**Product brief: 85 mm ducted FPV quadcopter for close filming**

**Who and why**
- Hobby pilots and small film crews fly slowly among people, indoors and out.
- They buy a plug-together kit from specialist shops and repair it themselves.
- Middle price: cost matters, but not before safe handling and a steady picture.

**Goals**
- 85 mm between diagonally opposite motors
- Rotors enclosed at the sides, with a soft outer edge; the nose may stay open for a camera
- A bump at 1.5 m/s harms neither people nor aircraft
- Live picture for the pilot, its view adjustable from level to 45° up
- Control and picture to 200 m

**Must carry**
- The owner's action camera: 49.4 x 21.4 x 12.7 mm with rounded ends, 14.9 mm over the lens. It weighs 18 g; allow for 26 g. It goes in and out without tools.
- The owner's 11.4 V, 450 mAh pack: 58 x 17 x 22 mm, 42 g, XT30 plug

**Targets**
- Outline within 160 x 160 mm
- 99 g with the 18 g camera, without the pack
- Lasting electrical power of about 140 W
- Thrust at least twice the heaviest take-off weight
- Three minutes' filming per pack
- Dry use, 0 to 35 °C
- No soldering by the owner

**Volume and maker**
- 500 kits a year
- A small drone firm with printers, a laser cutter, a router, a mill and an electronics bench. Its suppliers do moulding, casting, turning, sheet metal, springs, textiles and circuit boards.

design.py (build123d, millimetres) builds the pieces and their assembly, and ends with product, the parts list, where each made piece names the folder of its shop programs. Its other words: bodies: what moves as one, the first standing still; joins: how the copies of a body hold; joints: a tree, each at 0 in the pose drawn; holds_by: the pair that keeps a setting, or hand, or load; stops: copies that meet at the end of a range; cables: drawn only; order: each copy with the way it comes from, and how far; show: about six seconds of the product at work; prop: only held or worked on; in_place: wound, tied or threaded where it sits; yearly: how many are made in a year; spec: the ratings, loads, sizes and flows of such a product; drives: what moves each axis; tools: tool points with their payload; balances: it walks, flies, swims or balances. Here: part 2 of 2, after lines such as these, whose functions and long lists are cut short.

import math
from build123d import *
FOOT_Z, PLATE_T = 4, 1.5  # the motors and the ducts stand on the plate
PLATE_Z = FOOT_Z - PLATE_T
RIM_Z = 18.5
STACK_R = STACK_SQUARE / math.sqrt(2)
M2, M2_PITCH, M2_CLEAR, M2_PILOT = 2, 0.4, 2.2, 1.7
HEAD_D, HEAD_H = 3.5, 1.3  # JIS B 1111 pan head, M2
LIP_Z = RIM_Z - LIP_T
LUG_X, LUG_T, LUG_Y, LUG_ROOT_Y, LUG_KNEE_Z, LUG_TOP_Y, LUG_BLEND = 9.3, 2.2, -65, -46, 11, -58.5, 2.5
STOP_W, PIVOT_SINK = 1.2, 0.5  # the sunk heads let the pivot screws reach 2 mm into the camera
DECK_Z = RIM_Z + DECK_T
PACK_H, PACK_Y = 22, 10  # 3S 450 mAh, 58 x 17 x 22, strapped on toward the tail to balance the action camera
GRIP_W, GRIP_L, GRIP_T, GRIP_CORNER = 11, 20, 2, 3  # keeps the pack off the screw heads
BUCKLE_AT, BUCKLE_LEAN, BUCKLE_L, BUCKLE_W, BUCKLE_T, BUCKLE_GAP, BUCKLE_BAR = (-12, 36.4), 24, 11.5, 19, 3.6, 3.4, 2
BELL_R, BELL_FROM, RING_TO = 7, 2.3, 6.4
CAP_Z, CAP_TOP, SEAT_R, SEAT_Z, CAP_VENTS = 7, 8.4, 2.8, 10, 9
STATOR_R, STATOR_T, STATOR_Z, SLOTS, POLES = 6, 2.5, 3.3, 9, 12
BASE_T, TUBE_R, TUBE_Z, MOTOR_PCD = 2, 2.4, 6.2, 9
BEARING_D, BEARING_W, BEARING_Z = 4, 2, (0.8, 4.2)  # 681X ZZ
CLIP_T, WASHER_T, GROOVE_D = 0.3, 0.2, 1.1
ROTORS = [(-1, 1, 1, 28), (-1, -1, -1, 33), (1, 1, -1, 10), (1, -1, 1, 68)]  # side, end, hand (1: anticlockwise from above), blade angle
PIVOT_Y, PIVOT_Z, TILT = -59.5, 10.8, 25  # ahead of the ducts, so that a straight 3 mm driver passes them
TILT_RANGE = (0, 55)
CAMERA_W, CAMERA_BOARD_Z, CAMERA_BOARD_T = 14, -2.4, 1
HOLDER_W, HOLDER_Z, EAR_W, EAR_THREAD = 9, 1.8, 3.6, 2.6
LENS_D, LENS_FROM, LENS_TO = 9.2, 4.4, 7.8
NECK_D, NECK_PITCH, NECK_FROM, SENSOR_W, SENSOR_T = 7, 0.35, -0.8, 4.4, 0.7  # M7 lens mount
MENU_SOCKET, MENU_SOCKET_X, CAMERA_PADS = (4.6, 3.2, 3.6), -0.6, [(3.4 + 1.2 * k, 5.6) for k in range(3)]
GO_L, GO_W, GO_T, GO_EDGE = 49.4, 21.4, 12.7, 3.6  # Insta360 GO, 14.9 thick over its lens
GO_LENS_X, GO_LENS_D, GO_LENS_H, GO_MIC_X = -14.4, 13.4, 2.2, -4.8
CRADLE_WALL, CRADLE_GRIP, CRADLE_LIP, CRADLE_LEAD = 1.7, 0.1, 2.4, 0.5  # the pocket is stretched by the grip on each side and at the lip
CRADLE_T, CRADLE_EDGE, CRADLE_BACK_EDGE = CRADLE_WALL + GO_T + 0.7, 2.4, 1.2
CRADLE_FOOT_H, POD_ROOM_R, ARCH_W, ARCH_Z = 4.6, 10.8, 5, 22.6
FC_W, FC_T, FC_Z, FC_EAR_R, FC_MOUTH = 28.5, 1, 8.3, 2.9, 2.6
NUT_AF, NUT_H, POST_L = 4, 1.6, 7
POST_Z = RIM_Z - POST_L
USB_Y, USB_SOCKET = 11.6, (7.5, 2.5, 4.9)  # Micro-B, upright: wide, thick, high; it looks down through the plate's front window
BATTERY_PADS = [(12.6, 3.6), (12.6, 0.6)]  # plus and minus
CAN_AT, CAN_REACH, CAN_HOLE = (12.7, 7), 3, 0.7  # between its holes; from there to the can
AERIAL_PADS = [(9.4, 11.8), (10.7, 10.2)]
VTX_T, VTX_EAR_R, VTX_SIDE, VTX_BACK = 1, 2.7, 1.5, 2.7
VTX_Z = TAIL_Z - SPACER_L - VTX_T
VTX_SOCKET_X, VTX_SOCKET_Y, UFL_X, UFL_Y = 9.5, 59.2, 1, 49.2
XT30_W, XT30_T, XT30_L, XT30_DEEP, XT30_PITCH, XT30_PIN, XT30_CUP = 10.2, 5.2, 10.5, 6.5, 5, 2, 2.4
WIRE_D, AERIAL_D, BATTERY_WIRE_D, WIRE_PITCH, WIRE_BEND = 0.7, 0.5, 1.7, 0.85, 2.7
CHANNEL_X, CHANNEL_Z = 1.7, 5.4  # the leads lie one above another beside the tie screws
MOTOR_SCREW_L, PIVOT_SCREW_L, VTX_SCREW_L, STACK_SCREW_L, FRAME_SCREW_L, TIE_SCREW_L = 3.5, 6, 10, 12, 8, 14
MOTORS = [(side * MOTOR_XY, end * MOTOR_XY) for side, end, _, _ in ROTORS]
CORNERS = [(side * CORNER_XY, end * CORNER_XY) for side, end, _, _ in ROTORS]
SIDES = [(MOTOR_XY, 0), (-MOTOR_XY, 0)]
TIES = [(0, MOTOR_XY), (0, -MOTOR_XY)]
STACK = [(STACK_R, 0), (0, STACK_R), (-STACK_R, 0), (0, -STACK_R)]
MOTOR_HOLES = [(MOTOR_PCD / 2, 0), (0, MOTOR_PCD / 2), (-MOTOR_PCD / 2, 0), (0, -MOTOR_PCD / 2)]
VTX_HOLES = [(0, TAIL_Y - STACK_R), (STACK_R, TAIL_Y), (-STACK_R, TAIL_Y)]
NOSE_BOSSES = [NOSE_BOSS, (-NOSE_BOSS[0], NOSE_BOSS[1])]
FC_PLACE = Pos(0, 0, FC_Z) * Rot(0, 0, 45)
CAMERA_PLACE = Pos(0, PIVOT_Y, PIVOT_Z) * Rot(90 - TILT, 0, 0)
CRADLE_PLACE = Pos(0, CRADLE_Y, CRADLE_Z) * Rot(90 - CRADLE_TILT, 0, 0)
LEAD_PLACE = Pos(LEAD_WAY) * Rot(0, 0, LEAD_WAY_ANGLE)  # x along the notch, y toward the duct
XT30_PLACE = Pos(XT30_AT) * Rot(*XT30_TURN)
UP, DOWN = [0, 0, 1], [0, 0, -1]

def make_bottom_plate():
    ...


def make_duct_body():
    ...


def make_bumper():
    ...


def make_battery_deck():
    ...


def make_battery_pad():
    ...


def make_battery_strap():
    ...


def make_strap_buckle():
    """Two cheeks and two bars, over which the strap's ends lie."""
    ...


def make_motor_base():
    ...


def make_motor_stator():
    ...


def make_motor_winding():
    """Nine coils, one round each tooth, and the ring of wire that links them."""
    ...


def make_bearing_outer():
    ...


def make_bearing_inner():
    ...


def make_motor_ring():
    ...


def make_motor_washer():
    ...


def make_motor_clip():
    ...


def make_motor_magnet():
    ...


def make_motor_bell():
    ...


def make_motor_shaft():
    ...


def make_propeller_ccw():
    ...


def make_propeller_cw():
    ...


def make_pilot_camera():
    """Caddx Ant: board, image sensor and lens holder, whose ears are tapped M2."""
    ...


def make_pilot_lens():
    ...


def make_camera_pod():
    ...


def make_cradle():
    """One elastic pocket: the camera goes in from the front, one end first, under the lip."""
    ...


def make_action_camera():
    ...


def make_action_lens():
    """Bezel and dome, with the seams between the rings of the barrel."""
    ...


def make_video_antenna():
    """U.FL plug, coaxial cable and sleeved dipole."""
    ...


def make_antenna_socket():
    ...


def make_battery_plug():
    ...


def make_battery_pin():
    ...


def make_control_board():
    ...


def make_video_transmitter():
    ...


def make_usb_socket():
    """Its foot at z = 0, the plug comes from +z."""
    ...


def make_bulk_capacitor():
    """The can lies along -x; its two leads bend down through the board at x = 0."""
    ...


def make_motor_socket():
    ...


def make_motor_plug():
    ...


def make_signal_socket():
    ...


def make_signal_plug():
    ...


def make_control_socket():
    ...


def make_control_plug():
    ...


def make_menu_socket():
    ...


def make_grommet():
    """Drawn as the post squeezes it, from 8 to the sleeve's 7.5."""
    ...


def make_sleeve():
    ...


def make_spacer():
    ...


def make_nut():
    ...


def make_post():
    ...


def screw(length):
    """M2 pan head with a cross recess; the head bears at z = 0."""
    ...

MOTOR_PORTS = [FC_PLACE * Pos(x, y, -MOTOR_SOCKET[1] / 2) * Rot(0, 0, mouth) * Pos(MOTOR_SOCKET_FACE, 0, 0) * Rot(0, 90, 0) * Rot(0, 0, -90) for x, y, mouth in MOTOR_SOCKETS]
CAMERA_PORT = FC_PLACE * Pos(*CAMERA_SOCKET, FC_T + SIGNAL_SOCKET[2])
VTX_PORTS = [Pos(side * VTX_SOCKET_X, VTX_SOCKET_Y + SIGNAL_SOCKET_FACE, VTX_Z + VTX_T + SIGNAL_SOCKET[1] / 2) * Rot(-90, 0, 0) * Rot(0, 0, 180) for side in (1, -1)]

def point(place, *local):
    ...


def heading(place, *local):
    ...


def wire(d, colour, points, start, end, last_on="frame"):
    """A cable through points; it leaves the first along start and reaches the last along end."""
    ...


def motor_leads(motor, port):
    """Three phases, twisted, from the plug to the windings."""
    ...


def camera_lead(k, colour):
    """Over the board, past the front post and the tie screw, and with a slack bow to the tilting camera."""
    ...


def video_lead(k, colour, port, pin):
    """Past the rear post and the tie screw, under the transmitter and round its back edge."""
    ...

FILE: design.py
def aerial(side, pad, tip):
    """A wire of three quarter waves, led past the rear post and the tie screw and along a rear duct."""
    pad, z = point(FC_PLACE, *pad, FC_T), CHANNEL_Z + WIRE_PITCH * (3.5 - 0.5 * side)
    near = [pad, (pad.X + 0.8 - 0.4 * side, 14.9, z + 3.4), (3.4, 18, z + 4.4), (CHANNEL_X, 27, z), (CHANNEL_X, 33, z)]
    way = [(3.6, 41, z - 0.4), (7.8, 47.5, 7.4), (15.5, 55.2, 7), (21.8, 60.2, 10), (22.4, 61, 17.5)]
    return wire(AERIAL_D, "black", [*near, *[(side * x, y, z) for x, y, z in way], tip], UP, Vector(tip) - Vector(side * 22.4, 59, 20))


def battery_lead(k, colour):
    """Up through the notch, clear of the pack, and out over the left rear duct."""
    pad, cup = point(FC_PLACE, *BATTERY_PADS[k], FC_T), point(XT30_PLACE, (k - 0.5) * XT30_PITCH, 0, -XT30_CUP)
    across = (k - 0.5) * (BATTERY_WIRE_D + 0.2)
    way = [point(LEAD_PLACE, across - 0.6, -0.5, LIP_Z - 1.5), point(LEAD_PLACE, across, 0, DECK_Z - 0.5), point(LEAD_PLACE, across + 0.6, 3.4, 23.8 - 0.9 * k)]
    return wire(BATTERY_WIRE_D, colour, [pad, *way, cup], UP, heading(XT30_PLACE, 0, 0, 1))


def copies(name, count, first=1):
    return [f"{name}-{k}" for k in range(first, first + count)]


def thread(length, male=True, pitch=M2_PITCH):
    return [{"male": male, "d": M2, "pitch": pitch, "from": [0, 0, 0], "to": [0, 0, -length if male else length]}]


def turning(n):
    """What turns with rotor n, but for its propeller."""
    return [f"Motor {part}-{n}" for part in ("ring", "bell", "shaft", "washer", "clip")] + copies("Motor magnet", POLES, POLES * (n - 1) + 1) + copies("Motor bearing inner ring", 2, 2 * n - 1)


def standing(n):
    return [f"Motor {part}-{n}" for part in ("base", "stator", "winding")] + copies("Motor bearing outer ring", 2, 2 * n - 1)


if __name__ == "__main__":
    base, stator, winding, outer, inner = make_motor_base(), make_motor_stator(), make_motor_winding(), make_bearing_outer(), make_bearing_inner()
    bell, back_iron, magnet, shaft, washer, clip = make_motor_bell(), make_motor_ring(), make_motor_magnet(), make_motor_shaft(), make_motor_washer(), make_motor_clip()
    ccw, cw, nut, post, grommet, pin = make_propeller_ccw(), make_propeller_cw(), make_nut(), make_post(), make_grommet(), make_battery_pin()
    motor_socket, motor_plug, signal_socket, signal_plug = make_motor_socket(), make_motor_plug(), make_signal_socket(), make_signal_plug()
    sleeve, spacer = make_sleeve(), make_spacer()
    short, pivot, medium, stack, frame, tie = map(screw, (MOTOR_SCREW_L, PIVOT_SCREW_L, VTX_SCREW_L, STACK_SCREW_L, FRAME_SCREW_L, TIE_SCREW_L))
    feet = [Pos(x, y, FOOT_Z) for x, y in MOTORS]
    inward = [foot * Rot(0, 0, math.degrees(math.atan2(-y, -x))) for foot, (x, y) in zip(feet, MOTORS)]
    turned = [foot * Rot(0, 0, angle) for foot, (_, _, _, angle) in zip(feet, ROTORS)]
    from_below = Pos(0, 0, PLATE_Z) * Rot(180, 0, 0)
    assembly = Compound(children=[
        Pos(0, 0, PLATE_Z) * make_bottom_plate(),  # Bottom plate-1
        Location() * make_duct_body(),  # Duct body-1
        Location() * make_bumper(),  # Bumper-1
        Pos(0, 0, RIM_Z) * make_battery_deck(),  # Battery deck-1
        Pos(0, 0, DECK_Z) * make_battery_pad(),  # Battery pad-1
        Location() * make_battery_strap(),  # Battery strap-1
        Pos(BUCKLE_AT[0], 0, BUCKLE_AT[1]) * Rot(0, BUCKLE_LEAN, 0) * make_strap_buckle(),  # Strap buckle-1
        *[place * base for place in feet],  # Motor base
        *[place * stator for place in inward],  # Motor stator
        *[place * winding for place in inward],  # Motor winding
        *[place * Pos(0, 0, z) * outer for place in feet for z in BEARING_Z],  # Motor bearing outer ring
        *[place * Pos(0, 0, z) * inner for place in feet for z in BEARING_Z],  # Motor bearing inner ring
        *[place * bell for place in turned],  # Motor bell
        *[place * Pos(0, 0, BELL_FROM) * back_iron for place in turned],  # Motor ring
        *[place * Rot(0, 0, 360 / POLES * k) * magnet for place in turned for k in range(POLES)],  # Motor magnet
        *[place * shaft for place in turned],  # Motor shaft
        *[place * Pos(0, 0, BEARING_Z[0] - WASHER_T) * washer for place in turned],  # Motor washer
        *[place * Pos(0, 0, BEARING_Z[0] - WASHER_T - CLIP_T) * clip for place in turned],  # Motor clip
        *[place * Pos(0, 0, SEAT_Z) * ccw for place, rotor in zip(turned, ROTORS) if rotor[2] > 0],  # Propeller CCW
        *[place * Pos(0, 0, SEAT_Z) * cw for place, rotor in zip(turned, ROTORS) if rotor[2] < 0],  # Propeller CW
        *[Pos(x + dx, y + dy) * from_below * short for x, y in MOTORS for dx, dy in MOTOR_HOLES],  # Motor screw
        FC_PLACE * make_control_board(),  # Control board-1
        *[port * motor_socket for port in MOTOR_PORTS],  # Motor socket
        *[port * motor_plug for port in MOTOR_PORTS],  # Motor plug
        Pos(0, -USB_Y, FC_Z) * Rot(180, 0, 0) * make_usb_socket(),  # USB socket-1
        FC_PLACE * Pos(*CAN_AT, FC_T) * make_bulk_capacitor(),  # Bulk capacitor-1
        CAMERA_PORT * signal_socket,  # Signal socket-1
        VTX_PORTS[0] * signal_socket,  # Video transmitter socket-1
        VTX_PORTS[1] * make_control_socket(),  # Video transmitter control socket-1
        *[port * signal_plug for port in (CAMERA_PORT, VTX_PORTS[0])],  # Signal plug
        VTX_PORTS[1] * make_control_plug(),  # Control plug-1
        *[Pos(x, y) * from_below * stack for x, y in STACK],  # Stack screw
        *[Pos(x, y, FOOT_Z) * sleeve for x, y in STACK],  # Sleeve
        *[Pos(x, y, FOOT_Z) * grommet for x, y in STACK],  # Grommet
        *[Pos(x, y, POST_Z) * post for x, y in STACK],  # Post
        *[Pos(x, y, DECK_Z) * short for x, y in STACK],  # Deck screw
        *[Pos(x, y) * from_below * frame for x, y in SIDES],  # Frame screw
        *[Pos(x, y) * from_below * frame for x, y in CORNERS],  # Corner screw
        *[Pos(x, y) * from_below * tie for x, y in TIES],  # Tie screw
        Pos(0, 0, VTX_Z) * make_video_transmitter(),  # Video transmitter board-1
        Pos(UFL_X, UFL_Y, VTX_Z + VTX_T) * make_antenna_socket(),  # Antenna socket-1
        Location() * make_video_antenna(),  # Video antenna-1
        *[Pos(x, y, RIM_Z) * medium for x, y in VTX_HOLES],  # Transmitter screw
        *[Pos(x, y, VTX_Z + VTX_T) * spacer for x, y in VTX_HOLES],  # Spacer
        *[Pos(x, y, VTX_Z - NUT_H) * nut for x, y in VTX_HOLES],  # Nut
        CAMERA_PLACE * make_camera_pod(),  # Camera pod-1
        CAMERA_PLACE * make_pilot_camera(),  # Pilot camera-1
        CAMERA_PLACE * make_pilot_lens(),  # Pilot camera lens-1
        CAMERA_PLACE * Pos(MENU_SOCKET_X, (CAMERA_W - MENU_SOCKET[1]) / 2, CAMERA_BOARD_Z - CAMERA_BOARD_T - MENU_SOCKET[2]) * Rot(0, 180, 0) * make_menu_socket(),  # Pilot camera menu socket-1
        *[Pos(side * (LUG_X + LUG_T - PIVOT_SINK), PIVOT_Y, PIVOT_Z) * Rot(0, side * 90, 0) * pivot for side in (1, -1)],  # Pivot screw
        CRADLE_PLACE * make_cradle(),  # Cradle-1
        CRADLE_PLACE * make_action_camera(),  # Action camera-1
        CRADLE_PLACE * Pos(GO_LENS_X, 0, CRADLE_WALL + GO_T) * make_action_lens(),  # Action camera lens-1
        *[Pos(x, y, RIM_Z + CRADLE_FOOT_H - HEAD_H) * frame for x, y in NOSE_BOSSES],  # Cradle screw
        XT30_PLACE * make_battery_plug(),  # Battery plug-1
        *[XT30_PLACE * Pos(side * XT30_PITCH / 2, 0, 0) * pin for side in (-1, 1)],  # Battery plug pin
    ])


MOTOR = "brushless outrunner motor 1202.5, 8000 KV, 9 slots, 12 poles, N42SH magnets, 3S, shaft 1.5"
PILOT_CAMERA = "analogue FPV camera 14 x 14, 1200 TVL, 1.8 mm lens, 3.7 to 18 V 0.5 W"
ACTION_CAMERA = "thumb action camera 49 x 21 x 15, self-contained"
TRANSMITTER = "video transmitter module 5.8 GHz, 40 channels, 25 to 400 mW, 5 V 2 W, for the 25.5 mm hole square"
PROPELLER = "propeller 2 x 2 inch, four blades, bore 1.5"
STRAP = "hook-and-loop battery strap 14 mm with buckle"
XT30 = "XT30U-M battery connector, 15 A, 30 A peak"
ORANGE, LIME, CARBON = "#ff9016 plastic", "#d4f52a plastic", "#262628 anodised"
PROPELLERS = ["Propeller CCW-1", "Propeller CW-1", "Propeller CW-2", "Propeller CCW-2"]
NUMBERS = range(1, len(ROTORS) + 1)
LENS_WAY, CRADLE_WAY = list(heading(CAMERA_PLACE, 0, 0, 1)), list(heading(CRADLE_PLACE, 0, 0, 1))
CAMERA_UNIT = ["Pilot camera-1", "Pilot camera lens-1", "Pilot camera menu socket-1"]

product = {
    "name": "Ducted FPV quadcopter drone, 85 mm",
    "yearly": 500,
    "pieces": {
        "Bottom plate": {"folder": "bottom_plate", "material": "aluminium 7075-T6", "finish": CARBON},
        "Battery deck": {"folder": "battery_deck", "material": "aluminium 7075-T6", "finish": CARBON},
        "Duct body": {"folder": "duct_body", "material": "PETG", "finish": ORANGE},
        "Camera pod": {"folder": "camera_pod", "material": "PETG", "finish": ORANGE},
        "Cradle": {"folder": "cradle", "material": "TPU", "finish": ORANGE},  # 95 Shore A: it grips the action camera and damps the rotors' shaking
        "Bumper": {"folder": "bumper", "material": "foam", "finish": "#333336 foam"},  # EVA
        "Battery pad": {"folder": "battery_pad", "material": "rubber", "finish": "black rubber"},
        "Control board": {"folder": "control_board", "material": "FR4", "finish": "black plastic"},
        "Propeller CCW": {"bought": f"{PROPELLER}, anticlockwise", "material": "PC", "finish": LIME, "grams": 0.91},
        "Propeller CW": {"bought": f"{PROPELLER}, clockwise", "material": "PC", "finish": LIME, "grams": 0.91},
        "Video transmitter board": {"bought": TRANSMITTER, "material": "FR4", "finish": "black plastic", "grams": 1.9},
        "Video transmitter socket": {"bought": TRANSMITTER, "material": "PA6", "finish": "white plastic", "grams": 0.06},
        "Video transmitter control socket": {"bought": TRANSMITTER, "material": "PA6", "finish": "white plastic", "grams": 0.05},
        "Antenna socket": {"bought": TRANSMITTER, "material": "brass C260", "finish": "gold", "grams": 0.02},
        "Motor base": {"bought": MOTOR, "material": "aluminium 7075-T6", "finish": "#b8281e paint", "grams": 0.66,
                       "threads": [{"male": False, "d": M2, "pitch": M2_PITCH, "from": [x, y, 0], "to": [x, y, BASE_T]} for x, y in MOTOR_HOLES]},
        "Motor stator": {"bought": MOTOR, "material": "electrical steel M270-35A", "finish": "blackened steel", "grams": 0.88},
        "Motor winding": {"bought": MOTOR, "material": "copper", "finish": "copper", "grams": 0.98},
        "Motor bearing outer ring": {"bought": MOTOR, "material": "bearing steel 100Cr6", "finish": "steel", "grams": 0.09},
        "Motor bearing inner ring": {"bought": MOTOR, "material": "bearing steel 100Cr6", "finish": "steel", "grams": 0.05},
        "Motor bell": {"bought": MOTOR, "material": "aluminium 7075-T6", "finish": "#b0382a paint", "grams": 0.4},
        "Motor ring": {"bought": MOTOR, "material": "mild steel S235", "finish": "black paint", "grams": 0.62},
        "Motor magnet": {"bought": MOTOR, "material": "neodymium", "finish": "nickel", "grams": 0.022},
        "Motor shaft": {"bought": MOTOR, "material": "stainless steel 420", "finish": "steel", "grams": 0.2},
        "Motor washer": {"bought": MOTOR, "material": "brass C260", "finish": "brass", "grams": 0.006},
        "Motor clip": {"bought": MOTOR, "material": "spring steel", "finish": "steel", "grams": 0.01},
        "Motor socket": {"bought": "PicoBlade socket, 3 pins, 1.25 mm, right angle", "material": "PA6", "finish": "white plastic", "grams": 0.08},
        "Motor plug": {"bought": "PicoBlade plug, 3 pins, 1.25 mm", "material": "PA6", "finish": "white plastic", "grams": 0.05},
        "Signal socket": {"bought": "JST SH socket, 3 pins, 1 mm", "material": "PA6", "finish": "white plastic", "grams": 0.06},
        "Signal plug": {"bought": "JST SH plug, 3 pins, 1 mm", "material": "PA6", "finish": "white plastic", "grams": 0.04},
        "Control plug": {"bought": "JST SH plug, 2 pins, 1 mm", "material": "PA6", "finish": "white plastic", "grams": 0.03},
        "USB socket": {"bought": "USB Micro-B socket, upright, Molex 105133-0001", "material": "stainless steel 304", "finish": "steel", "grams": 0.25},
        "Bulk capacitor": {"bought": "polymer electrolytic capacitor 100 uF 25 V, 6.3 x 8, radial", "material": "aluminium 3003-H14", "finish": "aluminium", "grams": 0.4},
        "Video antenna": {"bought": "5.8 GHz sleeve dipole antenna with U.FL plug", "material": "copper", "finish": "#3a3c40 plastic", "grams": 0.8},
        "Battery plug": {"bought": XT30, "material": "PA6", "finish": "#f8bc28 plastic", "grams": 0.4},
        "Battery plug pin": {"bought": XT30, "material": "brass C360", "finish": "gold", "grams": 0.25},
        "Pilot camera": {"bought": PILOT_CAMERA, "material": "aluminium 6061-T6", "finish": "#2a2a30 plastic", "grams": 1.2,
                         "threads": [{"male": False, "d": M2, "pitch": M2_PITCH, "from": [side * CAMERA_W / 2, 0, 0], "to": [side * (CAMERA_W / 2 - EAR_THREAD), 0, 0]} for side in (1, -1)]
                         + [{"male": False, "d": NECK_D, "pitch": NECK_PITCH, "from": [0, 0, HOLDER_Z], "to": [0, 0, CAMERA_BOARD_Z]}]},
        "Pilot camera lens": {"bought": PILOT_CAMERA, "material": "PC", "finish": "#18181c plastic", "grams": 0.75,
                              "threads": [{"male": True, "d": NECK_D, "pitch": NECK_PITCH, "from": [0, 0, LENS_FROM], "to": [0, 0, NECK_FROM]}]},
        "Pilot camera menu socket": {"bought": PILOT_CAMERA, "material": "PA6", "finish": "white plastic", "grams": 0.05},
        "Action camera": {"bought": ACTION_CAMERA, "material": "PC", "finish": "white plastic", "grams": 17.8, "prop": True},  # the pilot's own: the kit only carries it
        "Action camera lens": {"bought": ACTION_CAMERA, "material": "PC", "finish": "#141416 plastic", "grams": 0.5, "prop": True},
        "Battery strap": {"bought": STRAP, "material": "fabric", "finish": "#2c2c2e fabric", "grams": 1},
        "Strap buckle": {"bought": STRAP, "material": "acetal (POM)", "finish": "black plastic", "grams": 0.3},
        "Grommet": {"bought": "silicone damping grommet 2.5 x 4.8 x 8 for a 1 mm board", "material": "silicone", "finish": "black rubber", "grams": 0.11},
        "Sleeve": {"bought": "spacer sleeve 2.1 x 2.5 x 7.5", "material": "stainless steel 304", "finish": "steel", "grams": 0.09},
        "Spacer": {"bought": "nylon spacer 2.2 x 4 x 5", "material": "PA6", "finish": "black plastic", "grams": 0.05},
        "Nut": {"bought": "ISO4032 M2", "finish": "blackened steel"},
        "Post": {"bought": "aluminium hexagon standoff M2 x 7, female-female", "material": "aluminium 6061-T6", "finish": "black paint", "grams": 0.2, "threads": thread(POST_L, male=False)},
        "Motor screw": {"bought": "pan head screw M2x3.5, cross recess, thread lock", "material": "steel", "finish": "nickel", "grams": 0.15, "threads": thread(MOTOR_SCREW_L)},
        "Deck screw": {"bought": "pan head screw M2x3.5, cross recess, thread lock", "material": "steel", "finish": "nickel", "grams": 0.15, "threads": thread(MOTOR_SCREW_L)},
        "Pivot screw": {"bought": "pan head screw M2x6, cross recess, self-locking nylon patch", "material": "steel", "finish": "blackened steel", "grams": 0.2, "threads": thread(PIVOT_SCREW_L)},
        "Transmitter screw": {"bought": "pan head screw M2x10, cross recess, self-locking nylon patch", "material": "steel", "finish": "blackened steel", "grams": 0.28, "threads": thread(VTX_SCREW_L)},
        "Stack screw": {"bought": "pan head screw M2x12, cross recess, self-locking nylon patch", "material": "steel", "finish": "nickel", "grams": 0.32, "threads": thread(STACK_SCREW_L)},
        "Frame screw": {"bought": "thread-forming pan head screw 2x8 for plastics, cross recess", "material": "steel", "finish": "nickel", "grams": 0.24, "threads": thread(FRAME_SCREW_L, pitch=-M2_PITCH)},
        "Cradle screw": {"bought": "thread-forming pan head screw 2x8 for plastics, cross recess, black", "material": "steel", "finish": "blackened steel", "grams": 0.24, "threads": thread(FRAME_SCREW_L, pitch=-M2_PITCH)},
        "Corner screw": {"bought": "thread-forming pan head screw 2x8 for plastics, cross recess, black", "material": "steel", "finish": "blackened steel", "grams": 0.24, "threads": thread(FRAME_SCREW_L, pitch=-M2_PITCH)},
        "Tie screw": {"bought": "thread-forming pan head screw 2x14 for plastics, cross recess, black", "material": "steel", "finish": "blackened steel", "grams": 0.36, "threads": thread(TIE_SCREW_L, pitch=-M2_PITCH)},
    },
    "bodies": {
        "frame": ["Bottom plate-1"],
        **{f"rotor {n}": [PROPELLERS[n - 1], *turning(n)] for n in NUMBERS},
        "camera": ["Camera pod-1", *CAMERA_UNIT, *copies("Pivot screw", 2)],
    },
    "joins": [
        ["Bumper-1", "Duct body-1", "glue"],  # at the sides and tail only: the nose ends fold back for the pivot screws
        ["Battery pad-1", "Battery deck-1", "glue"],
        ["Action camera-1", "Cradle-1", "snap"],
        *[[PROPELLERS[n - 1], f"Motor shaft-{n}", "press"] for n in NUMBERS],  # the hub's two screw holes stay empty
        *[[name, "Control board-1", "solder"] for name in (*copies("Motor socket", 4), "Signal socket-1", "USB socket-1", "Bulk capacitor-1")],
        *[[f"Motor plug-{n}", f"Motor socket-{n}", "press"] for n in NUMBERS],
        ["Signal plug-1", "Signal socket-1", "press"],
        ["Signal plug-2", "Video transmitter socket-1", "press"],
        ["Control plug-1", "Video transmitter control socket-1", "press"],
        ["Video antenna-1", "Antenna socket-1", "press"],
        ["Video antenna-1", "Duct body-1", "glue"],  # a bead of elastic glue in the slit, so that knocks on the mast never reach its plug
        ["Pilot camera menu socket-1", "Pilot camera-1", "solder"],
    ],
    "joints": [
        *[{"name": f"rotor {n}", "type": "hinge", "on": "frame", "moves": f"rotor {n}", "at": [x, y, FOOT_Z + STATOR_Z], "axis": [0, 0, rotor[2]]} for n, (x, y), rotor in zip(NUMBERS, MOTORS, ROTORS)],
        {"name": "camera tilt", "type": "hinge", "on": "frame", "moves": "camera", "at": [0, PIVOT_Y, PIVOT_Z], "axis": [-1, 0, 0],
         "range": [angle - TILT for angle in TILT_RANGE], "holds_by": ["Camera pod-1", "Duct body-1"]},
    ],
    "stops": [{"joint": "camera tilt", "at": angle - TILT, "between": ["Camera pod-1", "Duct body-1"]} for angle in TILT_RANGE],
    # 1.19 mN m an ampere: 3 A lasting, 6 A at peak, where the controller's output limit is set. The propeller takes that torque at 33,500 rpm and lifts 1.08 N; unloaded the motor runs 91,000
    "drives": [{"joint": f"rotor {n}", "by": [f"Motor stator-{n}", f"Motor ring-{n}"], "rated": 0.0036, "peak": 0.007, "speed": 201000, "brake": False} for n in NUMBERS],
    # What it carries: an action camera of up to 26 g, and the pack
    "tools": [{"on": "Cradle-1", "at": list(point(CRADLE_PLACE, 0, 0, CRADLE_T / 2)), "payload_kg": 0.026},
              {"on": "Battery pad-1", "at": [0, PACK_Y, DECK_Z + GRIP_T + PACK_H / 2], "payload_kg": 0.042}],
    "balances": True,
    # The leads are drawn from end to end; their crimps and the plugs' contacts are left out
    # Rails
    #   11.4 V, 12 A lasting, 24 A at peak: the pilot's 3S 450 mAh pack under the strap, by the XT30 and its red and black leads to the control board; a 13 V surge diode and 100 uF take the spikes
    #   5 V, 1 A: step-down converter on the control board, for the 3.3 V regulator, the pilot camera (0.1 A) and the video transmitter (0.4 A)
    #   3.3 V, 0.15 A: regulator on the control board, for processor, gyro, overlay chip, receiver and the four speed controllers' processors
    #   USB, 5 V, 0.15 A: feeds the 3.3 V regulator alone; a diode keeps it from the 5 V rail and the bridges
    # Loads and inputs
    #   motors 1 to 4: one three-phase bridge each on the control board, by three twisted leads; no brake, no encoder (the idle phase is sensed)
    #   pilot camera: 5 V, ground and video by the three-wire lead, to the overlay chip
    #   video transmitter: 5 V, ground and video by the three-pin plug, control and ground by the two-pin one, which holds it at 25 mW until the rotors are armed; its antenna on the U.FL socket
    #   action camera: runs on its own cell and has no lead
    #   receiver: on the control board, with two wire aerials; the radio's disarm switch, the failsafe and a blocked rotor stop all the bridges
    "cables": [
        *[lead for motor, port in zip(MOTORS, MOTOR_PORTS) for lead in motor_leads(motor, port)],
        battery_lead(0, "red"), battery_lead(1, "black"),
        camera_lead(0, "yellow"), camera_lead(1, "black"), camera_lead(2, "red"),
        video_lead(0, "red", VTX_PORTS[0], -1), video_lead(1, "black", VTX_PORTS[0], 0), video_lead(2, "yellow", VTX_PORTS[0], 1),
        video_lead(3, "green", VTX_PORTS[1], -0.5), video_lead(4, "white", VTX_PORTS[1], 0.5),
        aerial(-1, AERIAL_PADS[0], (-31, 69, 30.6)), aerial(1, AERIAL_PADS[1], (23.8, 69.6, 30)),
    ],
    "order": [
        {"put": ["Bottom plate-1"]},
        *[{"put": standing(n) + turning(n), "from": UP, "travel": 20} for n in NUMBERS],
        {"put": copies("Motor screw", 16), "from": DOWN, "travel": 8},
        {"group": "controller", "steps": [
            {"put": ["Control board-1"]},
            {"put": [*copies("Motor socket", 4), "USB socket-1"], "from": DOWN, "travel": 6},
            {"put": ["Signal socket-1", "Bulk capacitor-1"], "from": UP, "travel": 6},
            *[{"put": [f"Grommet-{k}"], "from": [x / STACK_R, y / STACK_R, 0], "travel": 8} for k, (x, y) in enumerate(STACK, 1)],
            {"put": copies("Sleeve", 4), "from": UP, "travel": 10},
        ]},
        {"put": ["@controller"], "from": UP, "travel": 16},
        {"put": copies("Stack screw", 4), "from": DOWN, "travel": 16},
        {"put": copies("Post", 4), "from": UP, "travel": 10},
        *[{"put": [f"Motor plug-{n}"], "from": list(heading(port, 0, 0, 1)), "travel": 6} for n, port in zip(NUMBERS, MOTOR_PORTS)],
        {"group": "ducts", "steps": [
            {"put": ["Duct body-1"]},
            {"put": copies("Transmitter screw", 3), "from": UP, "travel": 12},
            {"put": copies("Spacer", 3), "from": DOWN, "travel": 14},
            {"put": ["Video transmitter board-1", "Video transmitter socket-1", "Video transmitter control socket-1", "Antenna socket-1"], "from": DOWN, "travel": 16},
            {"put": copies("Nut", 3), "from": DOWN, "travel": 12},
            {"put": ["Video antenna-1"], "from": UP, "travel": 10},
            {"group": "pod", "steps": [
                {"put": ["Camera pod-1"]},
                {"put": CAMERA_UNIT, "from": [-c for c in LENS_WAY], "travel": 16},
            ]},
            {"put": ["@pod"], "from": [0, -1, 0], "travel": 24},
            {"put": ["Pivot screw-1"], "from": [1, 0, 0], "travel": 50},
            {"put": ["Pivot screw-2"], "from": [-1, 0, 0], "travel": 50},
        ]},
        {"put": ["@ducts"], "from": UP, "travel": 24},  # its open channels come down astride the leads
        {"put": [*copies("Frame screw", 2), *copies("Corner screw", 4), *copies("Tie screw", 2)], "from": DOWN, "travel": 20},
        {"put": ["Signal plug-1"], "from": UP, "travel": 12},
        {"put": ["Signal plug-2", "Control plug-1"], "from": [0, 1, 0], "travel": 8},
        {"group": "deck", "steps": [  # the strap is threaded while the deck's underside is open
            {"put": ["Battery deck-1"]},
            {"put": ["Battery pad-1"], "from": UP, "travel": 6},
            {"put": ["Battery strap-1"], "in_place": "threaded"},
        ]},
        {"put": ["@deck"], "from": UP, "travel": 10},
        {"put": copies("Deck screw", 4), "from": UP, "travel": 8},
        {"put": ["Strap buckle-1"], "from": list(heading(Rot(0, BUCKLE_LEAN, 0), 1, 0, 0)), "travel": 4},  # it comes sewn to the strap
        {"put": ["Bumper-1"], "from": DOWN, "travel": 24},
        {"put": PROPELLERS, "from": UP, "travel": 8},
        {"put": ["Cradle-1"], "from": UP, "travel": 20},
        {"put": copies("Cradle screw", 2), "from": UP, "travel": 10},
        {"put": ["Action camera-1", "Action camera lens-1"], "from": CRADLE_WAY, "travel": 20},
        {"put": ["Battery plug-1", *copies("Battery plug pin", 2)], "from": UP, "travel": 20},  # it comes in on the control board's leads
    ],
    "show": [
        {"move": {"camera tilt": -TILT}, "seconds": 0.8},
        {"move": {"camera tilt": 15}, "seconds": 1},
        {"move": {f"rotor {n}": 360 for n in NUMBERS}, "seconds": 1.2},
        {"move": {f"rotor {n}": 3600 for n in NUMBERS}, "seconds": 3, "steady": True},
        {"move": {"camera tilt": 0}, "seconds": 0.6},
    ],
    "spec": {"size": [141, 151, None], "grams": 113, "volts": 11.4, "watts": 140},
}
